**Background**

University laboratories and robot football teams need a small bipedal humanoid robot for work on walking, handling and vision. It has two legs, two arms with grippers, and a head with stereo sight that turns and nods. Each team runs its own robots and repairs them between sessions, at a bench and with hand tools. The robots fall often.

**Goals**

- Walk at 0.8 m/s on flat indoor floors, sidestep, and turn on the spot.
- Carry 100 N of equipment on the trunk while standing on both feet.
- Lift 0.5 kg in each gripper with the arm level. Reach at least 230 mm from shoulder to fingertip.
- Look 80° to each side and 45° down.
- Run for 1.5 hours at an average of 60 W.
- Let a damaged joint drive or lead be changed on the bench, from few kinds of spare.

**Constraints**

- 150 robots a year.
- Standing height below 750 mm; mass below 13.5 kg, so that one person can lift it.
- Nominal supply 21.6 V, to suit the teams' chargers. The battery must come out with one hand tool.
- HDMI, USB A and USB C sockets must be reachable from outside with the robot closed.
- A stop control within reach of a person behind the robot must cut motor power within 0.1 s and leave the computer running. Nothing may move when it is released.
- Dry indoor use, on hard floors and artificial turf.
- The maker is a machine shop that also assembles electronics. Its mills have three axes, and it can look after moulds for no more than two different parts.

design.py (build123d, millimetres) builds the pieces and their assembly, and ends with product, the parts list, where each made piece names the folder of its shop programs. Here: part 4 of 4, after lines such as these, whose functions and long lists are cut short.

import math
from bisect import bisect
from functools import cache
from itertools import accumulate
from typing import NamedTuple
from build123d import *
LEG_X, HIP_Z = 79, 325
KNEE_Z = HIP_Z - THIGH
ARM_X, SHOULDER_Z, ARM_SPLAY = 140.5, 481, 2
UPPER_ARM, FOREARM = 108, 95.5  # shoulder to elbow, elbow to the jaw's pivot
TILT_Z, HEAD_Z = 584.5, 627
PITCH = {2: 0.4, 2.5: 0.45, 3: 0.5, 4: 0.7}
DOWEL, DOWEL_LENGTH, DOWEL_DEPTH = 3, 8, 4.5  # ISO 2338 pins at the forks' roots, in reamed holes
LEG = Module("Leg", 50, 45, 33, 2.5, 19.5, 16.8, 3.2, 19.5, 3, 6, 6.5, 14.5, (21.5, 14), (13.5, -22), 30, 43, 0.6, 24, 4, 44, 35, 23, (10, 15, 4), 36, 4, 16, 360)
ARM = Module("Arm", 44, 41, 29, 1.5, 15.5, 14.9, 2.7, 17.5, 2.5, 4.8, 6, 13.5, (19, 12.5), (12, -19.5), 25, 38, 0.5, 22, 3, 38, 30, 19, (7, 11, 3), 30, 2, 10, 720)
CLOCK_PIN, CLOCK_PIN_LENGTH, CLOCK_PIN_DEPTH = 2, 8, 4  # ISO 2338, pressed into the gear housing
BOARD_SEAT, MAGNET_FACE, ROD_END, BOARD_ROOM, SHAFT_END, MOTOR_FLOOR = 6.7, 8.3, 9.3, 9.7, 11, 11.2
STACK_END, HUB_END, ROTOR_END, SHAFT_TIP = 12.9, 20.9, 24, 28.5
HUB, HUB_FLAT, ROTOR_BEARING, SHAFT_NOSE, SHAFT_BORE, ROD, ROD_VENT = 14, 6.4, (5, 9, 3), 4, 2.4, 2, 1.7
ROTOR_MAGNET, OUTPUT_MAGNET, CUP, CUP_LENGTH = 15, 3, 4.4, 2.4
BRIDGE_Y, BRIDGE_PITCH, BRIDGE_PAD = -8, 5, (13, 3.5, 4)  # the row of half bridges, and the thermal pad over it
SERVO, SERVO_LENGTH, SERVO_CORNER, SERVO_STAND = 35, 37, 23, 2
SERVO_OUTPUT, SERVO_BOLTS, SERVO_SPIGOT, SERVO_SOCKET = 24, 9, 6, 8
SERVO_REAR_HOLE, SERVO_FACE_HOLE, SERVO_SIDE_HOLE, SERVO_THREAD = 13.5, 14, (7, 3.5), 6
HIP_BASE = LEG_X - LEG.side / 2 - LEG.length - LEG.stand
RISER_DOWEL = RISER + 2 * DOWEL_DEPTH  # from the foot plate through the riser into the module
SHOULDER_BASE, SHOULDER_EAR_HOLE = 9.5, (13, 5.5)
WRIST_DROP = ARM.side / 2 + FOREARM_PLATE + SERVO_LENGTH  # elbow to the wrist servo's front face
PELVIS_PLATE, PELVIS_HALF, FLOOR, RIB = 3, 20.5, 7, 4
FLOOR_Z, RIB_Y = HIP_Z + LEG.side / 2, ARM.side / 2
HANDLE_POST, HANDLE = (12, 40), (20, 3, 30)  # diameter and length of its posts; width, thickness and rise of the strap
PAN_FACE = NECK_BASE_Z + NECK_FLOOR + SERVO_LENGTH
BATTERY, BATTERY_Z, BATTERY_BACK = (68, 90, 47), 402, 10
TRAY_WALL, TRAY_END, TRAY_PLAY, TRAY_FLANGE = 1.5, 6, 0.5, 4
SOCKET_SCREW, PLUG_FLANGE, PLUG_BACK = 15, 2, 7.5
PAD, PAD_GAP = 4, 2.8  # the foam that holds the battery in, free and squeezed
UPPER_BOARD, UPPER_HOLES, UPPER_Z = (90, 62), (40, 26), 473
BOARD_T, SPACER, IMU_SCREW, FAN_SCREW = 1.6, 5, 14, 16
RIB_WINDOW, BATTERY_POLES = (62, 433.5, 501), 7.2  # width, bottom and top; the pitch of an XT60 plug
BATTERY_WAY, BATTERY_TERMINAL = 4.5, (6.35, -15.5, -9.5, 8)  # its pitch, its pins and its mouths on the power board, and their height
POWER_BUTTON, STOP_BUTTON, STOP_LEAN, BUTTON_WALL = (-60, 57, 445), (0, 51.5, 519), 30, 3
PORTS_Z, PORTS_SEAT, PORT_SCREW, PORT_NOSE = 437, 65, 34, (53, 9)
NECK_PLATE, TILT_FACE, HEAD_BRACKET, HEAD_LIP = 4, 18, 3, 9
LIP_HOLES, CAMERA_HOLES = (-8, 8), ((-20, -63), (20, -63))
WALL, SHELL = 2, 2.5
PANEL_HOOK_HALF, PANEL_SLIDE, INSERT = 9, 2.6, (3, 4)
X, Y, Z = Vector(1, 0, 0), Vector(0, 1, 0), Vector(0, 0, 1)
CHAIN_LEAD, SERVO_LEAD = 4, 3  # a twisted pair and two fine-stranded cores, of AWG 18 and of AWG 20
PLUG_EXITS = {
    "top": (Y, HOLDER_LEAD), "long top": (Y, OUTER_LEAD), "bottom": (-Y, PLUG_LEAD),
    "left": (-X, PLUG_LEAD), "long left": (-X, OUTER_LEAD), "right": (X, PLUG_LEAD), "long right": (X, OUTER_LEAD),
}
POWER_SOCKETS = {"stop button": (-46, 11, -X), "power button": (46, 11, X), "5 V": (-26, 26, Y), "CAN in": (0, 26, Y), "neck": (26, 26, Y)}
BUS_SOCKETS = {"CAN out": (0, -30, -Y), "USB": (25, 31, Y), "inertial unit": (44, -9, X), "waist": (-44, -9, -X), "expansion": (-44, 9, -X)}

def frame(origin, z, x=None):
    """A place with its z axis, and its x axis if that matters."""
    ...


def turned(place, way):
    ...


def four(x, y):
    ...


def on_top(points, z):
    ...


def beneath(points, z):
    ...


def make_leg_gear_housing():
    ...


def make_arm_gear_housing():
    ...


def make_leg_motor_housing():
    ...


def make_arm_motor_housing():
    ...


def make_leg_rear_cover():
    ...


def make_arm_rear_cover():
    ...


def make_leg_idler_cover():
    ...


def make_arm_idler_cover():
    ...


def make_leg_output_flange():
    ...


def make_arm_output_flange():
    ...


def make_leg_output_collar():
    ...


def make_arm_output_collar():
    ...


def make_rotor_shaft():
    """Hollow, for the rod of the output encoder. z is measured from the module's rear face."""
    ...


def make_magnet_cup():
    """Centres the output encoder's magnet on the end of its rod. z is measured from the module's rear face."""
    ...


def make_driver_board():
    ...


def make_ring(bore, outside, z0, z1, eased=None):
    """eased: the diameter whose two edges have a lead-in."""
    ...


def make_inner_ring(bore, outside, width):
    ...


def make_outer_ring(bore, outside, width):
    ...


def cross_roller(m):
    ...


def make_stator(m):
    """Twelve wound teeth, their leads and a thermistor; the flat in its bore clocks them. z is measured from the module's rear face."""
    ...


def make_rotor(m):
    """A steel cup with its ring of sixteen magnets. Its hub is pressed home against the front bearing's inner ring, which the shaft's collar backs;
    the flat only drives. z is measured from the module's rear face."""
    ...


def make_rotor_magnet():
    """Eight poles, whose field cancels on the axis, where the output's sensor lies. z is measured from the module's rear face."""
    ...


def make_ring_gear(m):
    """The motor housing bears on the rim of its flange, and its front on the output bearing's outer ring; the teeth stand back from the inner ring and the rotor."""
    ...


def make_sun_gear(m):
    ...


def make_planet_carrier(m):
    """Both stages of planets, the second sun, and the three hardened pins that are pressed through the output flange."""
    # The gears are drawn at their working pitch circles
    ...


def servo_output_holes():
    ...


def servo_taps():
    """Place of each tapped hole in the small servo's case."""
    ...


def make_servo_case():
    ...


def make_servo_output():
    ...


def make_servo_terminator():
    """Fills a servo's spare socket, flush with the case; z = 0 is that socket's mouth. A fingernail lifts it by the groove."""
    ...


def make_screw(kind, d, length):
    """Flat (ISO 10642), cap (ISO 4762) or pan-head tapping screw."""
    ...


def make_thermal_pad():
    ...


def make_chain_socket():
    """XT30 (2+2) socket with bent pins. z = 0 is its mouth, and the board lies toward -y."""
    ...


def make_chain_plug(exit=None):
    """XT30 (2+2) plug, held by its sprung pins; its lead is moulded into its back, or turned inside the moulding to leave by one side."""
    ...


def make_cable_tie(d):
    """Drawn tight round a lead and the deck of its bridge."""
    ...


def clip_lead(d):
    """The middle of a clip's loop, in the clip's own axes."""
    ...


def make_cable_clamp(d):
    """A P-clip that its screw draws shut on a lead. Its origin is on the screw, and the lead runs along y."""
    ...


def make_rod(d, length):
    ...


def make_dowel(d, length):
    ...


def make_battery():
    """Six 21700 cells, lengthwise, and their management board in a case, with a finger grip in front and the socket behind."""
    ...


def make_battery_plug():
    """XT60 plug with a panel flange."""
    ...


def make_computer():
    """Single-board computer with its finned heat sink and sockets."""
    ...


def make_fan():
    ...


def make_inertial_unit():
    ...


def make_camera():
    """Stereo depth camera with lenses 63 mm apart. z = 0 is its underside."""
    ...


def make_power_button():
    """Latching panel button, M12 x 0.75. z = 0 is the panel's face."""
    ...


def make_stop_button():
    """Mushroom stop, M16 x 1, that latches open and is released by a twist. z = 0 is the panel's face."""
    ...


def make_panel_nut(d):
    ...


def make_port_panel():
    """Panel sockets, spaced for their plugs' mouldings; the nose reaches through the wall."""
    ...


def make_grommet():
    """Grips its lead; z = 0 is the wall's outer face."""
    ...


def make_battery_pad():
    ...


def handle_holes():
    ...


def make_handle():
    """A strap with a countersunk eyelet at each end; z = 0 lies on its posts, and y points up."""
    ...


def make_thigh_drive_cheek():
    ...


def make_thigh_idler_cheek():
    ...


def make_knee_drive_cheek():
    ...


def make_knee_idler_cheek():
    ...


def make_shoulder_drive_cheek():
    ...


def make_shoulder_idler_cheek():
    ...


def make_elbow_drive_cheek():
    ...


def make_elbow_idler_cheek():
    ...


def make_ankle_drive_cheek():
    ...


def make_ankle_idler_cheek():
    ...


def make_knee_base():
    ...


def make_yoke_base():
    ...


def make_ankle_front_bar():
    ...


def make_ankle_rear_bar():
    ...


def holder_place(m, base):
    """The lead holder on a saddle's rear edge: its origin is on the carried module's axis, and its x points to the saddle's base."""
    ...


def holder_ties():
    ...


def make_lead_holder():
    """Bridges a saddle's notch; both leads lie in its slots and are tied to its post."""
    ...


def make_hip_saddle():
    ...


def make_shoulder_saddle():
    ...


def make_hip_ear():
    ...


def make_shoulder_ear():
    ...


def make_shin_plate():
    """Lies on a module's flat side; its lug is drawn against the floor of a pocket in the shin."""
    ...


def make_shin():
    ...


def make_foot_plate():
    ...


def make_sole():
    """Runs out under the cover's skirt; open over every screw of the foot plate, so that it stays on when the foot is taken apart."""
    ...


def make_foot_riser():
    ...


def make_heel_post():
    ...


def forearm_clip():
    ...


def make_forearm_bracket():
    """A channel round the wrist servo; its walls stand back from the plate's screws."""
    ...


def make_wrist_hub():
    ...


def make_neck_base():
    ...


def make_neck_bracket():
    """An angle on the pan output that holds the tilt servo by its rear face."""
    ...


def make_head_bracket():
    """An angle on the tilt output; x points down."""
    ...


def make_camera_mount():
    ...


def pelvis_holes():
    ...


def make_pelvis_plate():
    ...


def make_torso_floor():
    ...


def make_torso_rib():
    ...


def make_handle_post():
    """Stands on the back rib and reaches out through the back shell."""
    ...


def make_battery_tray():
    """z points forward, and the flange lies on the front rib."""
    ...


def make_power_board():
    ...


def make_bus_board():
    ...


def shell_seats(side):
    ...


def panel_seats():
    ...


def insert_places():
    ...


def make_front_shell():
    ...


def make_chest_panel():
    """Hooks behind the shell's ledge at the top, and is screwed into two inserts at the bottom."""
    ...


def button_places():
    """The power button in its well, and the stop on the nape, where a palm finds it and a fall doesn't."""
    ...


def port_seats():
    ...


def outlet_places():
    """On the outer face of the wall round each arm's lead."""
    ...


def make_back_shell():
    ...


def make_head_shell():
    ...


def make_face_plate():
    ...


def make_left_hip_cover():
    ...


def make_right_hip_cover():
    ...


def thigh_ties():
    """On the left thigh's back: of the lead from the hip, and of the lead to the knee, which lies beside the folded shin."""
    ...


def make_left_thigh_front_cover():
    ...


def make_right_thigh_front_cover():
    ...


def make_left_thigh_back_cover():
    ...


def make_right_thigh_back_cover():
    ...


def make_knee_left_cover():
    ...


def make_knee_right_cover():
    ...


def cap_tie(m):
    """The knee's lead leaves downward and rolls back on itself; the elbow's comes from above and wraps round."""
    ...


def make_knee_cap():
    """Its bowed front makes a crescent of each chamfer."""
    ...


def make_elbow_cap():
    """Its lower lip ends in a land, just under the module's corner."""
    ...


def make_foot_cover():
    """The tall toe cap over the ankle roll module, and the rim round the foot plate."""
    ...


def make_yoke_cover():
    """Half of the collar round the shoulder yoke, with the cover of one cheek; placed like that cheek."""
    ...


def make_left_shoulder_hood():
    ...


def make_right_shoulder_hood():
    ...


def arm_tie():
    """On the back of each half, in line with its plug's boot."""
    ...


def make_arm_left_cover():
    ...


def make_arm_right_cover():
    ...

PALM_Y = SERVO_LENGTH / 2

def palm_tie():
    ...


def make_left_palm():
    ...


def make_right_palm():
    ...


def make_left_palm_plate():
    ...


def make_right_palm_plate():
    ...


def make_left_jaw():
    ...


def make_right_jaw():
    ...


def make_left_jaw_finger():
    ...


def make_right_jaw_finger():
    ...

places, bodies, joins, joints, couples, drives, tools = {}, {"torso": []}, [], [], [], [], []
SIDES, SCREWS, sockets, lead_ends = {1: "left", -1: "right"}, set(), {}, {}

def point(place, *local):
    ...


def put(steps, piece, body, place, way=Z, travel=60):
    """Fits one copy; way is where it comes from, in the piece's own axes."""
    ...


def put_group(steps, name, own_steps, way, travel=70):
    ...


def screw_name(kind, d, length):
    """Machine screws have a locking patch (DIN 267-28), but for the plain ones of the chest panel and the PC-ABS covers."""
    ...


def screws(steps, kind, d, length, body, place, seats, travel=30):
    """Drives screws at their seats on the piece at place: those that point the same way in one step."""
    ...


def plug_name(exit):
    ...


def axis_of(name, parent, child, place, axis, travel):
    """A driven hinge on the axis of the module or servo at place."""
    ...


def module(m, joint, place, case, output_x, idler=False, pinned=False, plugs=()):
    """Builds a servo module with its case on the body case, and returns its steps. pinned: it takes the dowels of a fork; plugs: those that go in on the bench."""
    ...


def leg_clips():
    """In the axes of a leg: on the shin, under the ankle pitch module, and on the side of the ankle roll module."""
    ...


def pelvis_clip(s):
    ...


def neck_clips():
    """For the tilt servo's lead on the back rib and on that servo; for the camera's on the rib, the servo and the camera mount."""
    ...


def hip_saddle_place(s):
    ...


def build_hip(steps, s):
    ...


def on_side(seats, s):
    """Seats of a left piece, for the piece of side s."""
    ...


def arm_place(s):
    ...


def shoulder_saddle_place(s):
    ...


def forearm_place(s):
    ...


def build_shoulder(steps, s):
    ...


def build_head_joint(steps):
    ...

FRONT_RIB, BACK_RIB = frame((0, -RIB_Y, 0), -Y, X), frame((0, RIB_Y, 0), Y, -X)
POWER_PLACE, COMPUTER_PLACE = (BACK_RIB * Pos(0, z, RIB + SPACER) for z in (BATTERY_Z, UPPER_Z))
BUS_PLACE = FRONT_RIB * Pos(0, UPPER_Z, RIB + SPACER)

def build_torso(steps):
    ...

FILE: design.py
def close_torso(steps, battery):
    here, back = Pos(), []
    put(back, "Back shell", "torso", here)
    for piece, place in zip(("Power button", "Stop button"), button_places()):
        put(back, piece, "torso", place)
        put(back, "Button nut" if piece == "Power button" else "Stop button nut", "torso", place * Pos(0, 0, -BUTTON_WALL - 2), -Z, 20)
    for place in outlet_places():
        put(back, "Grommet", "torso", place, travel=15)
    put(back, "Port panel", "torso", frame((0, PORTS_SEAT - WALL, PORTS_Z), Y, X), -Z)
    screws(back, "Cap", 2, 6, "torso", here, port_seats())
    put_group(steps, "back", back, Y, 90)
    screws(steps, "Cap", 2.5, 8, "torso", here, shell_seats(1), 50)
    handle = BACK_RIB * Pos(0, SHOULDER_Z, RIB + HANDLE_POST[1])
    put(steps, "Handle", "torso", handle)
    screws(steps, "Flat", 4, 10, "torso", handle, on_top(handle_holes(), HANDLE[1]))
    front = []
    shell = put(front, "Front shell", "torso", here)
    joins.extend([shell, put(front, "Panel insert", "torso", place, travel=10), "press"] for place in insert_places())  # heat-set, and held by their knurl
    put_group(steps, "front", front, -Y, 120)
    screws(steps, "Cap", 2.5, 8, "torso", here, shell_seats(-1), 70)
    put(steps, "Battery", "torso", battery, travel=130)
    panel = []
    cover = put(panel, "Chest panel", "torso", here)
    joins.append([cover, put(panel, "Battery pad", "torso", frame((0, BATTERY_BACK - BATTERY[1] - PAD_GAP, BATTERY_Z - 4), Y, X)), "glue"])
    steps.append({"group": "chest panel", "steps": panel})
    steps.append({"put": ["@chest panel"], "path": [(0, 0, -PANEL_SLIDE), (0, -70, 0)]})
    screws(steps, "Plain cap", 2, 6, "torso", here, panel_seats())


def build_robot():
    steps, plate, floor = [], frame((0, 0, HIP_Z - LEG.side / 2), -Z, X), frame((0, 0, FLOOR_Z), Z, Y)
    put(steps, "Pelvis plate", "torso", plate)
    for s, side in SIDES.items():
        pitch = frame((s * LEG.length, 0, HIP_Z), X * s, Y)
        # Beyond 90 degrees either way the controller rolls the leg out by 30, to pass the torso
        own = module(LEG, axis_of(f"{side} hip pitch", "torso", f"{side} hip", pitch, -X, (-110, 110)), pitch, "torso", Z * s)
        put_group(steps, f"{side} hip pitch module", own, Z)
    screws(steps, "Flat", 3, 8, "torso", plate, on_top(pelvis_holes(), PELVIS_PLATE))
    put(steps, "Torso floor", "torso", floor)
    screws(steps, "Flat", 3, 12, "torso", Pos(0, 0, FLOOR_Z), on_top(pelvis_holes(), FLOOR))
    for s in SIDES:
        build_hip(steps, s)
    battery = build_torso(steps)
    for s in SIDES:
        build_shoulder(steps, s)
    build_head_joint(steps)
    close_torso(steps, battery)
    return steps


def copies(piece, shape):
    return [place * shape for place in places[piece]]


# ---------------------------------------------------------------- wiring
# Stations are (x, y, z), (x, y, z, direction) or a place whose z is the direction; a name before them is the body that carries them.
# Each lead runs from one plug to the next, leaves each in line with its boot, and is changed by itself. A loop behind a joint is long
# enough to bend on 3.5 diameters or more through that joint's whole range, and is tied or clipped at both ends.
# The small latching plugs at servos, boards and computer are not drawn

SERVO_PLUG, SERVO_PAIR = SERVO / 2 - 3, 3.2


def lead(d, place, s, *stations):
    """A cable through stations; those given by numbers are in the axes of place, mirrored for s = -1, and follow their neighbours if they have no direction."""
    rows, body = [], None
    for station in stations:
        if isinstance(station, str):
            body = station
        elif isinstance(station, Location):
            rows.append((body, station.position, Vector(turned(station, Z))))
        else:
            x, y, z, *way = station
            rows.append((body, Vector(point(place, s * x, y, z)), way and Vector(turned(place, Vector(s * way[0].X, way[0].Y, way[0].Z)))))
    through = []
    for k, (body, at, way) in enumerate(rows):
        if not way:
            before, after = at - rows[k - 1][1], rows[k + 1][1] - at
            way = before.normalized() * after.length + after.normalized() * before.length
        through.append([body, [round(v, 2) for v in at], [round(v, 3) for v in way.normalized()]])
    return {"d": d, "finish": "black rubber", "through": through}


def from_plug(name, which):
    """The station where a lead leaves the plug that lies furthest toward which."""
    return max(lead_ends[name], key=lambda end: end[0].position.dot(Vector(which)))[1]


def to_plug(name, which):
    return from_plug(name, which) * Rot(180, 0, 0)


def at_tie(place, toward):
    way = Vector(turned(place, Z))
    return frame(place.position, way if way.dot(Vector(toward)) > 0 else -way)


def at_clip(place, toward, d=CHAIN_LEAD):
    return at_tie(place * frame(clip_lead(d), Y), toward)


def at_holder(place, which, toward):
    return at_tie(max((place * own for own in holder_ties()), key=lambda p: p.position.dot(Vector(which))), toward)


def outlet(name, inward=False):
    """The station at a socket on the edge of the power board or the bus board."""
    place, (x, y, way) = (POWER_PLACE, POWER_SOCKETS[name]) if name in POWER_SOCKETS else (BUS_PLACE, BUS_SOCKETS[name])
    return *point(place, x, y, BOARD_T + 1.6), Vector(turned(place, -way if inward else way))


def leg_leads(s):
    """Six leads, from module to module."""
    side, centre, base = SIDES[s], Pos(s * LEG_X, 0, HIP_Z), Pos(s * LEG_X, 0, 0)
    hip, thigh, knee, shin, foot = (f"{side} {link}" for link in ("hip", "thigh", "knee fork", "shin", "foot"))
    pitch, roll, yaw, knee_joint, ankle_pitch, ankle_roll = (f"{side} {joint}" for joint in ("hip pitch", "hip roll", "thigh yaw", "knee", "ankle pitch", "ankle roll"))
    holder, (upper_tie, lower_tie) = hip_saddle_place(s) * holder_place(LEG, HIP_BASE), (centre * own for own in on_side(thigh_ties(), s))
    on_shin, under_ankle, on_foot = (base * own for own in leg_clips())
    to_knee = {
        1: [(22, 50.5, -120), (21, 64, -144.5), knee, (19, 66.5, -159), shin, (11, 47.5, -176.5), (9, 35.5, -166)],
        -1: [(20, 49, -118.5), (16.5, 61.5, -144.5), knee, (11.5, 64, -160.5), shin, (-3.5, 47, -175.5), (-8.5, 36, -165.5)],
    }
    return [
        lead(CHAIN_LEAD, Pos(), s, "torso", from_plug("power", (s, 0, -9)), (9, 42, 336.5), (7, 40.5, 328.5), to_plug(pitch, -Z)),  # power board to hip pitch
        lead(  # to hip roll
            CHAIN_LEAD, Pos(), s, "torso", from_plug(pitch, Z), (11.5, 29, 353), (23.5, 29, 354), at_clip(pelvis_clip(s), -Z), (26, 29.5, 321), (22, 39.5, 306.5),
            (32.5, 57, 301), hip, (47.5, 61.5, 311.5), (52, 51.5, 327.5), at_holder(holder, Z, -Y), to_plug(roll, Z),
        ),
        lead(  # to thigh yaw
            CHAIN_LEAD, centre, s, hip, from_plug(roll, -Z), at_holder(holder, -Z, Y), (-22.5, 48, -3.5), (-3.5, 55, -4), thigh, (11, 47, -15),
            at_tie(upper_tie, -Z), (24, 38, -43), (27.5, 28, -48.5), to_plug(yaw, Y),
        ),
        lead(  # to the knee
            CHAIN_LEAD, centre, s, thigh, from_plug(yaw, -Y), (32.5, 10, -49), (30, 33.5, -52.5), (19.5, 40.5, -73.5), at_tie(lower_tie, -Z), *to_knee[s],
            at_tie(base * Pos(0, 0, KNEE_Z) * cap_tie(LEG), Z), (2.5 * s, 30, -135.5), to_plug(knee_joint, Z),
        ),
        lead(  # to ankle pitch
            CHAIN_LEAD, base, 1, shin, from_plug(knee_joint, -Z), (3.5, 28.5, 167), (5.5, 25, 160), (3.5, 14, 146.5), (0, 12, 132.5), at_clip(on_shin, -Z),
            (0.5, 12, 104.5), (9, 13.5, 87), (5.5, 28.5, 68), (0.5, 29.5, 61.5), to_plug(ankle_pitch, Z),
        ),
        lead(  # to ankle roll
            CHAIN_LEAD, base, 1, shin, from_plug(ankle_pitch, -Z), (7, 31, 40.5), (14, 30.5, 34), (15.5, 26, 25), at_clip(under_ankle, -Y), (-15.5, 4, 21, Vector(-6, -5, 0)),
            (-23, -17.5, 20.5), foot, (-2, -33.5, 11.5, X), (19, -34.5, 17.5), at_clip(on_foot, -Y), to_plug(ankle_roll, -Z),
        ),
    ]


def arm_leads(s):
    """Six leads, from module to module and on to the two servos."""
    side, arm, outlet_place = SIDES[s], arm_place(s), outlet_places()[s > 0]
    yoke, shoulder, upper, fore, hand = (f"{side} {link}" for link in ("yoke", "shoulder", "upper arm", "forearm", "hand"))
    pitch, roll, yaw, elbow = (f"{side} {joint}" for joint in ("shoulder pitch", "shoulder roll", "arm yaw", "elbow"))
    holder, (in_tie, out_tie) = shoulder_saddle_place(s) * holder_place(ARM, SHOULDER_BASE), (arm * on_side([arm_tie()], k)[0] for k in (-1, 1))
    wrist, pivot = SERVO_SOCKET - UPPER_ARM - WRIST_DROP, -UPPER_ARM - FOREARM
    to_yaw = {
        1: [(6.5, 60, -51), (7, 66.5, -59), upper, (5.5, 66.5, -91), (-2, 46.5, -98.5)],
        -1: [(-6.5, 60, -51), (-6.5, 69.5, -62.5), upper, (-6.5, 70.5, -87.5), (-7, 49, -98.5)],
    }
    to_hand = {
        1: [(14.5, 27, -143), (12.5, 43.5, -132), (-5.5, 50, -143), hand, (-12.5, 46, -151), (-20, 34.5, -166.5)],
        -1: [(14.5, 26, -142), (19, 35, -129), (17, 54.5, -147.5), hand, (18, 46.5, -159), (19.5, 39, -166.5)],
    }
    in_palm = {
        1: [(-25.5, 11.5, -204.5), (-24.5, -4, -204.5)],
        -1: [(25.5, 11.5, -204), (25, -3, -204.5)],
    }
    return [
        lead(CHAIN_LEAD, Pos(), s, "torso", from_plug("power", X * s), (52.5, -2.5, 432.5), to_plug(pitch, -Y)),  # power board to shoulder pitch
        lead(  # to shoulder roll
            CHAIN_LEAD, Pos(), s, "torso", from_plug(pitch, Y), (55.5, 13, 441.5), (65.5, 25.5, 439), outlet_place, (83, 69.5, 454), (82, 86.5, 484), yoke, (101, 87.5, 503),
            (127.5, 86.5, 497.5), shoulder, (138.5, 87.5, 478), (137, 78, 455), at_holder(holder, X * -s, -Y), to_plug(roll, X * -s),
        ),
        lead(CHAIN_LEAD, arm, 1, shoulder, from_plug(roll, X * s), at_holder(holder, X * s, Y), *to_yaw[s], at_tie(in_tie, Z), to_plug(yaw, -X)),  # to arm yaw
        lead(  # to the elbow
            SERVO_LEAD, arm, 1, upper, from_plug(yaw, X), at_tie(out_tie, -Z), (9, 40, -102.5), (20, 49, -110), (34.5, 50.5, -100), fore,
            (33, 39.5, -86.5), (25, 32.5, -84.5), at_tie(arm * Pos(0, 0, -UPPER_ARM) * cap_tie(ARM), -Z), to_plug(elbow, Z),
        ),
        lead(SERVO_LEAD, arm, 1, fore, from_plug(elbow, -Z), (-14.5, 27.5, -134), (-6, 26, -155.5), (-SERVO_PAIR, SERVO_PLUG, wrist, Vector(0, -3, -1))),  # to the wrist
        lead(  # to the gripper
            SERVO_LEAD, arm, 1, fore, (SERVO_PAIR, SERVO_PLUG, wrist, Vector(0, 3, 1)), at_clip(forearm_place(s) * forearm_clip(), Z, SERVO_LEAD), *to_hand[s],
            at_tie(arm * Pos(0, 0, pivot) * on_side([palm_tie()], s)[0], -Z), *in_palm[s], (s * -SERVO_PLUG, SERVO_SOCKET - PALM_Y, pivot, X * s),
        ),
    ]


def battery_wire(s):
    """From the battery's plug through the power board, and down into the screw terminal."""
    pitch, _, mouth, height = BATTERY_TERMINAL
    x, board_face = BATTERY_POLES / 2, RIB_Y + RIB + SPACER + BOARD_T
    return lead(3, Pos(), s, "torso", (x, BATTERY_BACK + TRAY_END + PLUG_BACK, BATTERY_Z, Y), (x, board_face - BOARD_T, BATTERY_Z, Y), (pitch / 2, board_face + height, BATTERY_Z + mouth, -Z))


def torso_leads():
    here, pan, tilt = Pos(), PAN_FACE - SERVO_SOCKET, TILT_FACE - SERVO_SOCKET
    edge, level, lower, upper = UPPER_BOARD[0] / 2, RIB_Y + RIB + SPACER + 5.5, UPPER_Z - 10, UPPER_Z + 10
    (power, stop), (servo_clips, camera_clips) = button_places(), neck_clips()
    return [
        *(battery_wire(s) for s in SIDES),
        lead(  # stop button
            2, here, 1, "torso", at_tie(stop * Pos(0, 0, -20), -Z), (21, 34.5, 494), (34.5, 38, 494), (52, 43, 483), (64, 42.5, 457), (64.5, 38.5, 432.5),
            outlet("stop button", inward=True),
        ),
        lead(2, here, 1, "torso", at_tie(power * Pos(0, 0, -16), -Y), (-60.5, 32, 443), (-55, 33.5, 414.5), outlet("power button", inward=True)),  # power button
        lead(2, here, 1, "torso", outlet("5 V"), (29, 33, 437.5), (60, 28, 442.5), (63.5, 31.5, 452), (edge, level, lower, -X)),  # the computer's 5 V
        lead(  # port panel
            2.5, here, 1, "torso", (-8, PORTS_SEAT - 15, PORTS_Z, -Y), (-10.5, 40.5, 436.5), (-42, 38.5, 432.5), (-54.5, 38, 440), (-57, 37, 457),
            (-edge, level, lower, X),
        ),
        lead(  # the bus board's USB
            2.5, here, 1, "torso", (-edge, level, upper, -X), (-56.5, 34, 494.5), (-53, 25.5, 511.5), (-37, -9, 521), (-18.5, -30, 523.5), (11.5, -34.5, 521.5),
            outlet("USB", inward=True),
        ),
        lead(1.5, here, 1, "torso", outlet("CAN out"), (0, -28, RIB_WINDOW[1] + 2.5, Y), (0, 27, RIB_WINDOW[1] + 2.5, Y), outlet("CAN in", inward=True)),  # CAN ribbon
        lead(  # inertial unit
            2.5, here, 1, "torso", (10, 5, FLOOR_Z + FLOOR + 6, X), (34.5, -1, 377), (49, -10, 399.5), (58, -18, 421), (61, -25.5, 441),
            outlet("inertial unit", inward=True),
        ),
        lead(1.5, here, 1, "torso", (20, level + 9, lower, X), (25.6, level + 3.4, lower, -Y), (25.6, level - 3.9, lower, -Y)),  # fan
        lead(SERVO_LEAD, here, 1, "torso", outlet("neck"), (-23, 28, 445.5), (-8.5, 28.5, 496.5), (0.5, 30.5, 532), (SERVO_PAIR, SERVO_PLUG, pan, Vector(0, -4, 1))),  # power board to head pan
        lead(  # to head tilt
            SERVO_LEAD, here, 1, "torso", (-SERVO_PAIR, SERVO_PLUG, pan, Vector(1, 4, -1)), (-3, 27.5, 539), at_clip(servo_clips[0], -X, SERVO_LEAD),
            (-24, 32.5, 532), (-26.5, 53.5, 538), "neck", (-24.5, 55, 551), (-26.5, 37.5, 564.5), at_clip(servo_clips[1], Z, SERVO_LEAD), (0, 22, 581),
            (tilt + 1.5, SERVO_PLUG + 1, TILT_Z, Vector(1, -1.5, 0)),
        ),
        lead(  # camera
            SERVO_LEAD, here, 1, "torso", (edge, level, upper, X), (57.5, 34.5, 489), (47, 28, 508), (36.5, 28, 510), (26, 28.5, 511.5),
            at_clip(camera_clips[0], Z, SERVO_LEAD), (11, 33, 543.5), (17, 48.5, 572.5), "neck", (13.5, 35, 590), (1.5, 23.5, 589.5),
            at_clip(camera_clips[1], -X, SERVO_LEAD), (-27, 21, 592), (-29.5, 27, 613.5), "head", (-30, 23, 624), (-30, 10, 627.5),
            at_clip(camera_clips[2], -Y, SERVO_LEAD), (-10, -50, HEAD_Z, -Y),
        ),
    ]


def cables():
    return [*torso_leads(), *(cable for s in SIDES for cable in leg_leads(s) + arm_leads(s))]


if __name__ == "__main__":
    order = build_robot()
    assembly = Compound(children=[
        *copies("Pelvis plate", make_pelvis_plate()),  # Pelvis plate
        *copies("Leg motor housing", make_leg_motor_housing()),  # Leg motor housing
        *copies("Rotor bearing inner ring", make_inner_ring(*ROTOR_BEARING)),  # Rotor bearing inner ring
        *copies("Rotor bearing outer ring", make_outer_ring(*ROTOR_BEARING)),  # Rotor bearing outer ring
        *copies("Rotor shaft", make_rotor_shaft()),  # Rotor shaft
        *copies("Leg stator", make_stator(LEG)),  # Leg stator
        *copies("Leg rotor", make_rotor(LEG)),  # Leg rotor
        *copies("Leg sun gear", make_sun_gear(LEG)),  # Leg sun gear
        *copies("Rotor encoder magnet", make_rotor_magnet()),  # Rotor encoder magnet
        *copies("Thermal pad", make_thermal_pad()),  # Thermal pad
        *copies("Leg gear housing", make_leg_gear_housing()),  # Leg gear housing
        *copies("Leg output bearing inner ring", make_inner_ring(*cross_roller(LEG))),  # Leg output bearing inner ring
        *copies("Leg output bearing outer ring", make_outer_ring(*cross_roller(LEG))),  # Leg output bearing outer ring
        *copies("Leg output flange", make_leg_output_flange()),  # Leg output flange
        *copies("Leg planet carrier", make_planet_carrier(LEG)),  # Leg planet carrier
        *copies("Leg ring gear", make_ring_gear(LEG)),  # Leg ring gear
        *copies("Leg encoder rod", make_rod(ROD, LEG.rod)),  # Leg encoder rod
        *copies("Magnet cup", make_magnet_cup()),  # Magnet cup
        *copies("Output encoder magnet", make_rod(OUTPUT_MAGNET, ROD_END - MAGNET_FACE)),  # Output encoder magnet
        *copies("Driver board", make_driver_board()),  # Driver board
        *copies("Chain socket", make_chain_socket()),  # Chain socket
        *copies("Chain plug", make_chain_plug()),  # Chain plug
        *copies("Chain plug, top exit", make_chain_plug("top")),  # Chain plug, top exit
        *copies("Chain plug, long top exit", make_chain_plug("long top")),  # Chain plug, long top exit
        *copies("Chain plug, bottom exit", make_chain_plug("bottom")),  # Chain plug, bottom exit
        *copies("Chain plug, left exit", make_chain_plug("left")),  # Chain plug, left exit
        *copies("Chain plug, long left exit", make_chain_plug("long left")),  # Chain plug, long left exit
        *copies("Chain plug, right exit", make_chain_plug("right")),  # Chain plug, right exit
        *copies("Chain plug, long right exit", make_chain_plug("long right")),  # Chain plug, long right exit
        *copies("Terminator plug", make_chain_plug()),  # Terminator plug
        *copies("Leg rear cover", make_leg_rear_cover()),  # Leg rear cover
        *copies("Leg output collar", make_leg_output_collar()),  # Leg output collar
        *copies("Torso floor", make_torso_floor()),  # Torso floor
        *copies("Hip saddle", make_hip_saddle()),  # Hip saddle
        *copies("Leg idler cover", make_leg_idler_cover()),  # Leg idler cover
        *copies("Leg idler bearing inner ring", make_inner_ring(*LEG.idler)),  # Leg idler bearing inner ring
        *copies("Leg idler bearing outer ring", make_outer_ring(*LEG.idler)),  # Leg idler bearing outer ring
        *copies("Hip ear", make_hip_ear()),  # Hip ear
        *copies("Left hip cover", make_left_hip_cover()),  # Left hip cover
        *copies("Knee base", make_knee_base()),  # Knee base
        *copies("Dowel", make_dowel(DOWEL, DOWEL_LENGTH)),  # Dowel
        *copies("Riser dowel", make_dowel(DOWEL, RISER_DOWEL)),  # Riser dowel
        *copies("Clocking pin", make_dowel(CLOCK_PIN, CLOCK_PIN_LENGTH)),  # Clocking pin
        *copies("Shin plate", make_shin_plate()),  # Shin plate
        *copies("Knee cap", make_knee_cap()),  # Knee cap
        *copies("Knee drive cheek", make_knee_drive_cheek()),  # Knee drive cheek
        *copies("Knee idler cheek", make_knee_idler_cheek()),  # Knee idler cheek
        *copies("Knee left cover", make_knee_left_cover()),  # Knee left cover
        *copies("Knee right cover", make_knee_right_cover()),  # Knee right cover
        *copies("Shin", make_shin()),  # Shin
        *copies("Foot plate", make_foot_plate()),  # Foot plate
        *copies("Foot riser", make_foot_riser()),  # Foot riser
        *copies("Foot cover", make_foot_cover()),  # Foot cover
        *copies("Ankle front bar", make_ankle_front_bar()),  # Ankle front bar
        *copies("Heel post", make_heel_post()),  # Heel post
        *copies("Ankle rear bar", make_ankle_rear_bar()),  # Ankle rear bar
        *copies("Sole", make_sole()),  # Sole
        *copies("Ankle drive cheek", make_ankle_drive_cheek()),  # Ankle drive cheek
        *copies("Ankle idler cheek", make_ankle_idler_cheek()),  # Ankle idler cheek
        *copies("Thigh drive cheek", make_thigh_drive_cheek()),  # Thigh drive cheek
        *copies("Thigh idler cheek", make_thigh_idler_cheek()),  # Thigh idler cheek
        *copies("Lead holder", make_lead_holder()),  # Lead holder
        *copies("Left thigh back cover", make_left_thigh_back_cover()),  # Left thigh back cover
        *copies("Left thigh front cover", make_left_thigh_front_cover()),  # Left thigh front cover
        *copies("Right thigh back cover", make_right_thigh_back_cover()),  # Right thigh back cover
        *copies("Right thigh front cover", make_right_thigh_front_cover()),  # Right thigh front cover
        *copies("Right hip cover", make_right_hip_cover()),  # Right hip cover
        *copies("Torso rib", make_torso_rib()),  # Torso rib
        *copies("Handle post", make_handle_post()),  # Handle post
        *copies("Inertial unit", make_inertial_unit()),  # Inertial unit
        *copies("Arm motor housing", make_arm_motor_housing()),  # Arm motor housing
        *copies("Arm stator", make_stator(ARM)),  # Arm stator
        *copies("Arm rotor", make_rotor(ARM)),  # Arm rotor
        *copies("Arm sun gear", make_sun_gear(ARM)),  # Arm sun gear
        *copies("Arm gear housing", make_arm_gear_housing()),  # Arm gear housing
        *copies("Arm output bearing inner ring", make_inner_ring(*cross_roller(ARM))),  # Arm output bearing inner ring
        *copies("Arm output bearing outer ring", make_outer_ring(*cross_roller(ARM))),  # Arm output bearing outer ring
        *copies("Arm output flange", make_arm_output_flange()),  # Arm output flange
        *copies("Arm planet carrier", make_planet_carrier(ARM)),  # Arm planet carrier
        *copies("Arm ring gear", make_ring_gear(ARM)),  # Arm ring gear
        *copies("Arm encoder rod", make_rod(ROD, ARM.rod)),  # Arm encoder rod
        *copies("Arm rear cover", make_arm_rear_cover()),  # Arm rear cover
        *copies("Arm output collar", make_arm_output_collar()),  # Arm output collar
        *copies("Neck base", make_neck_base()),  # Neck base
        *copies("Servo case", make_servo_case()),  # Servo case
        *copies("Servo output", make_servo_output()),  # Servo output
        *copies("Servo terminator plug", make_servo_terminator()),  # Servo terminator plug
        *copies("Battery tray", make_battery_tray()),  # Battery tray
        *copies("Battery plug", make_battery_plug()),  # Battery plug
        *copies("Spacer", make_ring(2.7, 5, 0, SPACER)),  # Spacer
        *copies("Power board", make_power_board()),  # Power board
        *copies("Computer", make_computer()),  # Computer
        *copies("Bus board", make_bus_board()),  # Bus board
        *copies("Fan", make_fan()),  # Fan
        *copies("Yoke base", make_yoke_base()),  # Yoke base
        *copies("Shoulder saddle", make_shoulder_saddle()),  # Shoulder saddle
        *copies("Arm idler cover", make_arm_idler_cover()),  # Arm idler cover
        *copies("Arm idler bearing inner ring", make_inner_ring(*ARM.idler)),  # Arm idler bearing inner ring
        *copies("Arm idler bearing outer ring", make_outer_ring(*ARM.idler)),  # Arm idler bearing outer ring
        *copies("Shoulder ear", make_shoulder_ear()),  # Shoulder ear
        *copies("Left shoulder hood", make_left_shoulder_hood()),  # Left shoulder hood
        *copies("Forearm bracket", make_forearm_bracket()),  # Forearm bracket
        *copies("Elbow cap", make_elbow_cap()),  # Elbow cap
        *copies("Elbow drive cheek", make_elbow_drive_cheek()),  # Elbow drive cheek
        *copies("Elbow idler cheek", make_elbow_idler_cheek()),  # Elbow idler cheek
        *copies("Arm left cover", make_arm_left_cover()),  # Arm left cover
        *copies("Arm right cover", make_arm_right_cover()),  # Arm right cover
        *copies("Wrist hub", make_wrist_hub()),  # Wrist hub
        *copies("Left palm", make_left_palm()),  # Left palm
        *copies("Left palm plate", make_left_palm_plate()),  # Left palm plate
        *copies("Left jaw", make_left_jaw()),  # Left jaw
        *copies("Left jaw finger", make_left_jaw_finger()),  # Left jaw finger
        *copies("Shoulder drive cheek", make_shoulder_drive_cheek()),  # Shoulder drive cheek
        *copies("Shoulder idler cheek", make_shoulder_idler_cheek()),  # Shoulder idler cheek
        *copies("Yoke cover", make_yoke_cover()),  # Yoke cover
        *copies("Right shoulder hood", make_right_shoulder_hood()),  # Right shoulder hood
        *copies("Right palm", make_right_palm()),  # Right palm
        *copies("Right palm plate", make_right_palm_plate()),  # Right palm plate
        *copies("Right jaw", make_right_jaw()),  # Right jaw
        *copies("Right jaw finger", make_right_jaw_finger()),  # Right jaw finger
        *copies("Neck bracket", make_neck_bracket()),  # Neck bracket
        *copies("Camera mount", make_camera_mount()),  # Camera mount
        *copies("Stereo camera", make_camera()),  # Stereo camera
        *copies("Head shell", make_head_shell()),  # Head shell
        *copies("Face plate", make_face_plate()),  # Face plate
        *copies("Head bracket", make_head_bracket()),  # Head bracket
        *copies("Back shell", make_back_shell()),  # Back shell
        *copies("Handle", make_handle()),  # Handle
        *copies("Stop button", make_stop_button()),  # Stop button
        *copies("Stop button nut", make_panel_nut(16)),  # Stop button nut
        *copies("Power button", make_power_button()),  # Power button
        *copies("Button nut", make_panel_nut(12)),  # Button nut
        *copies("Grommet", make_grommet()),  # Grommet
        *copies("Port panel", make_port_panel()),  # Port panel
        *copies("Front shell", make_front_shell()),  # Front shell
        *copies("Panel insert", make_ring(2, INSERT[0], 0, -INSERT[1])),  # Panel insert
        *copies("Battery", make_battery()),  # Battery
        *copies("Chest panel", make_chest_panel()),  # Chest panel
        *copies("Battery pad", make_battery_pad()),  # Battery pad
        *copies("Cable tie", make_cable_tie(CHAIN_LEAD)),  # Cable tie
        *copies("Small cable tie", make_cable_tie(SERVO_LEAD)),  # Small cable tie
        *copies("Cable clamp", make_cable_clamp(CHAIN_LEAD)),  # Cable clamp
        *copies("Small cable clamp", make_cable_clamp(SERVO_LEAD)),  # Small cable clamp
        *copies("Black flat screw M2.5x8, thread lock", make_screw("Black flat", 2.5, 8)),  # Black flat screw M2.5x8, thread lock
        *copies("Black flat screw M3x10, thread lock", make_screw("Black flat", 3, 10)),  # Black flat screw M3x10, thread lock
        *copies("Black flat screw M3x16, thread lock", make_screw("Black flat", 3, 16)),  # Black flat screw M3x16, thread lock
        *copies("Cap screw M2x5, thread lock", make_screw("Cap", 2, 5)),  # Cap screw M2x5, thread lock
        *copies("Cap screw M2x6, thread lock", make_screw("Cap", 2, 6)),  # Cap screw M2x6, thread lock
        *copies("Cap screw M2x8, thread lock", make_screw("Cap", 2, 8)),  # Cap screw M2x8, thread lock
        *copies("Cap screw M2.5x6, thread lock", make_screw("Cap", 2.5, 6)),  # Cap screw M2.5x6, thread lock
        *copies("Cap screw M2.5x8, thread lock", make_screw("Cap", 2.5, 8)),  # Cap screw M2.5x8, thread lock
        *copies("Cap screw M2.5x10, thread lock", make_screw("Cap", 2.5, 10)),  # Cap screw M2.5x10, thread lock
        *copies("Cap screw M2.5x12, thread lock", make_screw("Cap", 2.5, 12)),  # Cap screw M2.5x12, thread lock
        *copies("Cap screw M3x6, thread lock", make_screw("Cap", 3, 6)),  # Cap screw M3x6, thread lock
        *copies("Cap screw M3x8, thread lock", make_screw("Cap", 3, 8)),  # Cap screw M3x8, thread lock
        *copies("Cap screw M3x10, thread lock", make_screw("Cap", 3, 10)),  # Cap screw M3x10, thread lock
        *copies("Cap screw M3x22, thread lock", make_screw("Cap", 3, 22)),  # Cap screw M3x22, thread lock
        *copies("Flat screw M2.5x6, thread lock", make_screw("Flat", 2.5, 6)),  # Flat screw M2.5x6, thread lock
        *copies("Flat screw M2.5x8, thread lock", make_screw("Flat", 2.5, 8)),  # Flat screw M2.5x8, thread lock
        *copies("Flat screw M2.5x10, thread lock", make_screw("Flat", 2.5, 10)),  # Flat screw M2.5x10, thread lock
        *copies("Flat screw M2.5x12, thread lock", make_screw("Flat", 2.5, 12)),  # Flat screw M2.5x12, thread lock
        *copies("Flat screw M2.5x30, thread lock", make_screw("Flat", 2.5, 30)),  # Flat screw M2.5x30, thread lock
        *copies("Flat screw M3x8, thread lock", make_screw("Flat", 3, 8)),  # Flat screw M3x8, thread lock
        *copies("Flat screw M3x10, thread lock", make_screw("Flat", 3, 10)),  # Flat screw M3x10, thread lock
        *copies("Flat screw M3x12, thread lock", make_screw("Flat", 3, 12)),  # Flat screw M3x12, thread lock
        *copies("Flat screw M4x10, thread lock", make_screw("Flat", 4, 10)),  # Flat screw M4x10, thread lock
        *copies("Plain cap screw M2x6", make_screw("Plain cap", 2, 6)),  # Plain cap screw M2x6
        *copies("Tapping screw 2.2x6.5", make_screw("Tapping", 2.2, 6.5)),  # Tapping screw 2.2x6.5
        *copies("Tapping screw 2.2x9.5", make_screw("Tapping", 2.2, 9.5)),  # Tapping screw 2.2x9.5
        *copies("Tapping screw 2.2x16", make_screw("Tapping", 2.2, 16)),  # Tapping screw 2.2x16
    ])

    BRIGHT, BLACK, PLASTIC = "aluminium", "#2b2b2b paint", "#2b2b2b plastic"

    def made(material, finish, *names):
        return {name: {"folder": name.lower().replace(" ", "_"), "material": material, "finish": finish} for name in names}

    def bought(what, finish, grams, **more):
        return {"bought": what, "finish": finish, "grams": grams, **more}

    def threads(seats, d, depth):
        return [{"male": False, "d": d, "pitch": PITCH[d], "from": point(p, 0, 0, 0), "to": point(p, 0, 0, -depth)} for p in seats]

    def panel_thread(male, d, pitch):
        return [{"male": male, "d": d, "pitch": pitch, "from": (0, 0, 0), "to": (0, 0, -9 if male else 2)}]

    def both_rings(name, what, grams):
        return {f"{name} {ring} ring": bought(what, "steel", grams * share, material="bearing steel 100Cr6") for ring, share in (("inner", 0.4), ("outer", 0.6))}

    def module_parts(m, stator, rotor, ring, carrier, output_bearing, idler_bearing):
        motor = f"frameless outer-rotor brushless motor kit {m.rotor} x {HUB_END - STACK_END:.0f} mm, 24 V 8 A peak, with a thermistor in its winding"
        gears = f"two-stage planetary gearbox kit {m.ring} mm, {m.ratio}:1"
        return {
            **made("aluminium 6061-T6", BRIGHT, *(f"{m.name} {piece}" for piece in ("gear housing", "motor housing", "idler cover", "rear cover", "output collar"))),
            **made("aluminium 7075-T6", BRIGHT, f"{m.name} output flange"),
            f"{m.name} stator": bought(motor, "copper", stator),
            f"{m.name} rotor": bought(motor, "blackened steel", rotor),
            f"{m.name} ring gear": bought(gears, "steel", ring),
            f"{m.name} planet carrier": bought(gears, "steel", carrier),
            f"{m.name} sun gear": bought(gears, "steel", 1.1 if m is LEG else 0.6),
            f"{m.name} encoder rod": {"bought": f"ISO2338 {ROD}x{m.rod}"},
            # The arm's 25 mm bearing is no stock size, and is ground to order
            **both_rings(f"{m.name} output bearing", "thin crossed roller bearing {}x{}x{}, shielded".format(*cross_roller(m)), output_bearing),
            **both_rings(f"{m.name} idler bearing", "ball bearing {}x{}x{} ZZ".format(*m.idler), idler_bearing),
        }

    def fork_pieces(*names):
        return [f"{name} {side} cheek" for name in names for side in ("drive", "idler")]

    def handed(*names):
        return [f"{side.title()} {name}" for name in names for side in SIDES.values()]

    SMALL_SERVO = "planetary servo actuator 35 mm, 24 V, 0.8 N m rated, 3.5 N m peak, with CAN driver and absolute encoder"
    STANDARDS = {"Flat": "ISO10642 M", "Black flat": "ISO10642 M", "Cap": "ISO4762 M", "Plain cap": "ISO4762 M", "Tapping": "TAPPING "}
    pieces = {
        **module_parts(LEG, 56, 34, 50, 46, 21, 1.9),
        **module_parts(ARM, 40, 28, 35, 25, 18, 0.8),
        **made("stainless steel 303", "stainless steel", "Rotor shaft"),
        **made("brass C360", "brass", "Magnet cup"),
        **made("FR4", "green", "Driver board", "Power board", "Bus board"),
        **made("aluminium 6061-T6", BRIGHT, "Pelvis plate", "Torso floor", "Hip saddle", "Hip ear", "Knee base", "Ankle front bar", "Ankle rear bar", "Foot plate", "Foot riser", "Heel post"),
        **made("aluminium 6061-T6", BRIGHT, "Yoke base", "Shoulder saddle", "Shoulder ear", "Forearm bracket", "Neck base", "Neck bracket", "Head bracket", "Camera mount"),
        **made("aluminium 6061-T6", BRIGHT, "Torso rib", "Handle post", *fork_pieces("Thigh", "Knee", "Ankle", "Shoulder", "Elbow")),
        **made("aluminium 6061-T6", BLACK, "Shin", "Wrist hub"),
        **made("aluminium 7075-T6", BLACK, "Shin plate"),
        **made("rubber", "black rubber", "Sole"),
        **made("PC-ABS", PLASTIC, "Foot cover", "Yoke cover"),
        **made("PA12", PLASTIC, "Front shell", "Back shell", "Chest panel", "Battery tray", "Head shell", "Face plate", "Lead holder", "Knee left cover", "Knee right cover"),
        **made("PA12", PLASTIC, "Knee cap", "Arm left cover", "Arm right cover", "Elbow cap", *handed("hip cover", "thigh front cover", "thigh back cover", "shoulder hood", "palm", "palm plate", "jaw", "jaw finger")),
        **both_rings("Rotor bearing", "ball bearing MR95ZZ {}x{}x{}".format(*ROTOR_BEARING), 0.6),
        "Rotor encoder magnet": bought("eight-pole axial ring magnet 15x5x1 on a brass hub, for a magnetic encoder", "nickel", 1.6),
        "Output encoder magnet": bought("diametral magnet 3x1 N50 for a magnetic encoder", "nickel", 0.05),
        "Thermal pad": bought("soft self-adhesive silicone thermal pad {}x{}x{}, 6 W/mK".format(*BRIDGE_PAD), "light blue rubber", 0.5, material="silicone"),
        "Chain socket": bought("XT30 (2+2) board socket, right-angled, 15 A, 30 A peak", "black plastic", 1.2),
        "Chain plug": bought("XT30 (2+2) plug, 15 A, 30 A peak, moulded onto its lead", "black plastic", 1.2),
        **{plug_name(exit): bought(f"XT30 (2+2) side-exit plug ({exit}), 15 A, 30 A peak, moulded onto its lead", "black plastic", 1.5) for exit in PLUG_EXITS},
        "Servo terminator plug": bought("blanking plug for the servo's bus socket, with the CAN line's 120 ohm termination", "white plastic", 0.3),
        "Terminator plug": bought("XT30 (2+2) blanking plug with the CAN line's 120 ohm termination", "black plastic", 1.2),
        "Dowel": {"bought": f"ISO2338 {DOWEL}x{DOWEL_LENGTH}"},
        "Riser dowel": {"bought": f"ISO2338 {DOWEL}x{RISER_DOWEL:.0f}"},
        "Clocking pin": {"bought": f"ISO2338 {CLOCK_PIN}x{CLOCK_PIN_LENGTH}"},
        **{name: bought("nylon cable tie 2.5 wide", "black plastic", 0.1, material="PA6", flexible=True) for name in ("Cable tie", "Small cable tie")},
        **{name: bought(f"nylon P-clip for a {d} mm lead", "black plastic", 0.3, material="PA6") for name, d in (("Cable clamp", CHAIN_LEAD), ("Small cable clamp", SERVO_LEAD))},

        "Servo case": bought(SMALL_SERVO, BRIGHT, 110, threads=threads(servo_taps(), 2.5, SERVO_THREAD)),
        "Servo output": bought(SMALL_SERVO, BRIGHT, 20, threads=threads(on_top(servo_output_holes(), SERVO_STAND), 2.5, SERVO_THREAD)),
        "Battery": bought("lithium-ion battery 21.6 V 4.5 Ah 97 Wh, 45 A peak, with BMS protection and thermistor", "dark grey plastic", 510),
        "Battery plug": bought("XT60 panel plug 60 A, with two AWG 12 tails", "yellow plastic", 7),
        "Battery pad": bought("self-adhesive foam pad 30x14x4", "black foam", 0.2, material="foam"),
        "Handle": bought("rubber strap handle 20x3 with a spring-steel core and two countersunk steel eyelets, 133 mm apart", "black rubber", 22),
        "Computer": bought("ARM single-board computer 5 V 12 W with heat sink", "green plastic", 90, threads=threads(on_top(four(FAN_SCREW, FAN_SCREW), 11), 2.5, 7)),
        "Fan": bought("fan 40x7, 5 V 0.5 W", "black plastic", 10),
        "Inertial unit": bought("inertial sensor module 5 V 0.2 W, 3.3 V UART at 921600 baud", "red paint", 12),
        "Stereo camera": bought("stereo depth camera 5 V 2 W, USB 3, 63 mm base", "#1c1c1c plastic", 62, threads=threads(beneath(CAMERA_HOLES, 0), 3, 6)),
        "Port panel": bought("panel sockets HDMI, USB A and USB C with lead", "black plastic", 18, threads=threads(on_top([(-PORT_SCREW, 0), (PORT_SCREW, 0)], 0), 2, 6)),
        "Stop button": bought("mushroom stop switch 16 mm, two normally closed contacts, twist release, 36 V 2 A", "red plastic", 14, threads=panel_thread(True, 16, 1)),
        "Stop button nut": bought("panel nut M16x1", "nickel", 1.5, threads=panel_thread(False, 16, 1)),
        "Power button": bought("latching push switch 12 mm, 36 V 2 A", "stainless steel", 8, threads=panel_thread(True, 12, 0.75)),
        "Button nut": bought("panel nut M12x0.75", "nickel", 1, threads=panel_thread(False, 12, 0.75)),
        "Panel insert": {"bought": "INSERT M2x4"},
        "Grommet": bought("split rubber grommet, bore 4, for a 7 mm hole in a 2 mm wall", "black rubber", 0.4, material="rubber"),
        "Spacer": bought("brass spacer 2.7x5x5", "brass", 0.6),
        **{screw_name(kind, d, length): {"bought": f"{STANDARDS[kind]}{d}x{length}", "finish": "zinc steel" if kind == "Flat" else "blackened steel"} for kind, d, length in sorted(SCREWS)},
    }

    def pose(**angles):
        """left_knee=40 moves one joint, knee=40 both sides."""
        names = {key.replace("_", " "): angle for key, angle in angles.items()}
        return {j["name"]: names.get(j["name"], names.get(j["name"].partition(" ")[2], 0)) for j in joints if "range" in j}

    def stride(swing, stance):
        return pose(**{f"{swing}_hip_pitch": 45, f"{swing}_knee": 75, f"{swing}_ankle_pitch": -30, f"{swing}_hip_roll": 4, f"{swing}_thigh_yaw": 15, f"{swing}_ankle_roll": -4, f"{swing}_shoulder_pitch": -30, f"{stance}_shoulder_pitch": 35}, shoulder_roll=8, elbow=50)

    product = {
        "name": "small bipedal humanoid robot",
        "yearly": 150,
        "pieces": pieces,
        "bodies": bodies,
        "joins": joins,
        "joints": joints,
        "couples": couples,
        "drives": drives,
        "tools": tools,
        "balances": True,
        "order": order,
        "show": [
            {"move": stride("left", "right"), "seconds": 0.7},
            {"move": stride("right", "left"), "seconds": 0.8},
            {"move": pose(shoulder_pitch=50, shoulder_roll=10, arm_yaw=-15, elbow=40, wrist=60, gripper=55, head_tilt=35), "seconds": 1},
            {"move": pose(shoulder_pitch=55, shoulder_roll=10, arm_yaw=-15, elbow=75, wrist=60, head_tilt=15), "seconds": 0.7},
            {"move": pose(left_shoulder_roll=115, left_arm_yaw=70, left_elbow=60, left_gripper=40, right_shoulder_roll=35, right_hip_pitch=40, right_hip_roll=25, right_thigh_yaw=-30, right_knee=100, right_ankle_roll=15, head_pan=45), "seconds": 1.2},
            {"move": pose(left_shoulder_roll=60, right_shoulder_roll=35, right_hip_pitch=60, right_knee=10, right_ankle_pitch=25, head_pan=-25, head_tilt=25), "seconds": 0.7},
            {"move": pose(), "seconds": 0.9},
        ],
        "carries": [{"on": ["Torso floor-1"], "newtons": 100}],
        "spec": {"grams": 10900, "volts": 21.6, "watts": 60, "run_hours": 1.5},
        # Rails: battery, 21.6 V, 45 A peak, through the power board's 30 A fuse. Motor rail, 21.6 V, 30 A: two switches in series, each of
        #   three P-channel transistors whose gate current runs through its own contact in the stop button; they open in 0.1 ms. At each start
        #   the power board closes one switch at a time, and closes both only if the rail has stayed dead. The drivers start with their bridges off, so nothing moves when
        #   the stop is released. 5 V, 4 A: the power board's converter, behind its own 2.5 A fuse and enabled by the power button.
        #   3.3 V: each driver board's own converter from the motor rail, and the bus board's regulator from USB.
        # Branches of the motor rail, each with its blade fuse: 15 A a leg, 10 A an arm, 5 A the neck. Plugs (XT30) and AWG 18 cores bear
        #   15 A, and 30 A for the moment of a push-off, when hip, knee and ankle take their 8 A together.
        # Leg motors (8 A peak): each on its module's driver board, which carries both encoders and reads the winding's thermistor; six
        #   leads a leg (rail, return, CAN FD) from the power board through hip pitch, hip roll, thigh yaw, knee, ankle pitch and ankle roll.
        # Arm motors: likewise through shoulder pitch, shoulder roll and arm yaw, and by AWG 20 leads (11 A) on to the elbow and the wrist and gripper servos.
        #   A level arm with its payload asks 2.5 N m of the shoulder, and a level leg 4.6 of the hip: over the ratings, so the thermistors time these poses.
        # Head servos: the neck's two leads. The chains' CAN pairs come by a ribbon from the bus board. No axis has a brake.
        # Each of the five buses has 120 ohms on the bus board, and 120 in a plug at its far end: ankle roll, gripper or head tilt.
        # Without a lead: each driver board's programming socket, and the bus board's waist and expansion sockets.
        # Computer: a six-way 5 V lead from the power board, which fits no other outlet; bus board, camera and port panel on its USB leads; fan on its header.
        # Inertial unit: a four-way lead to the bus board's UART. Stop button (four ways) and power button (three): a lead each to the power board.
        "cables": cables(),
    }
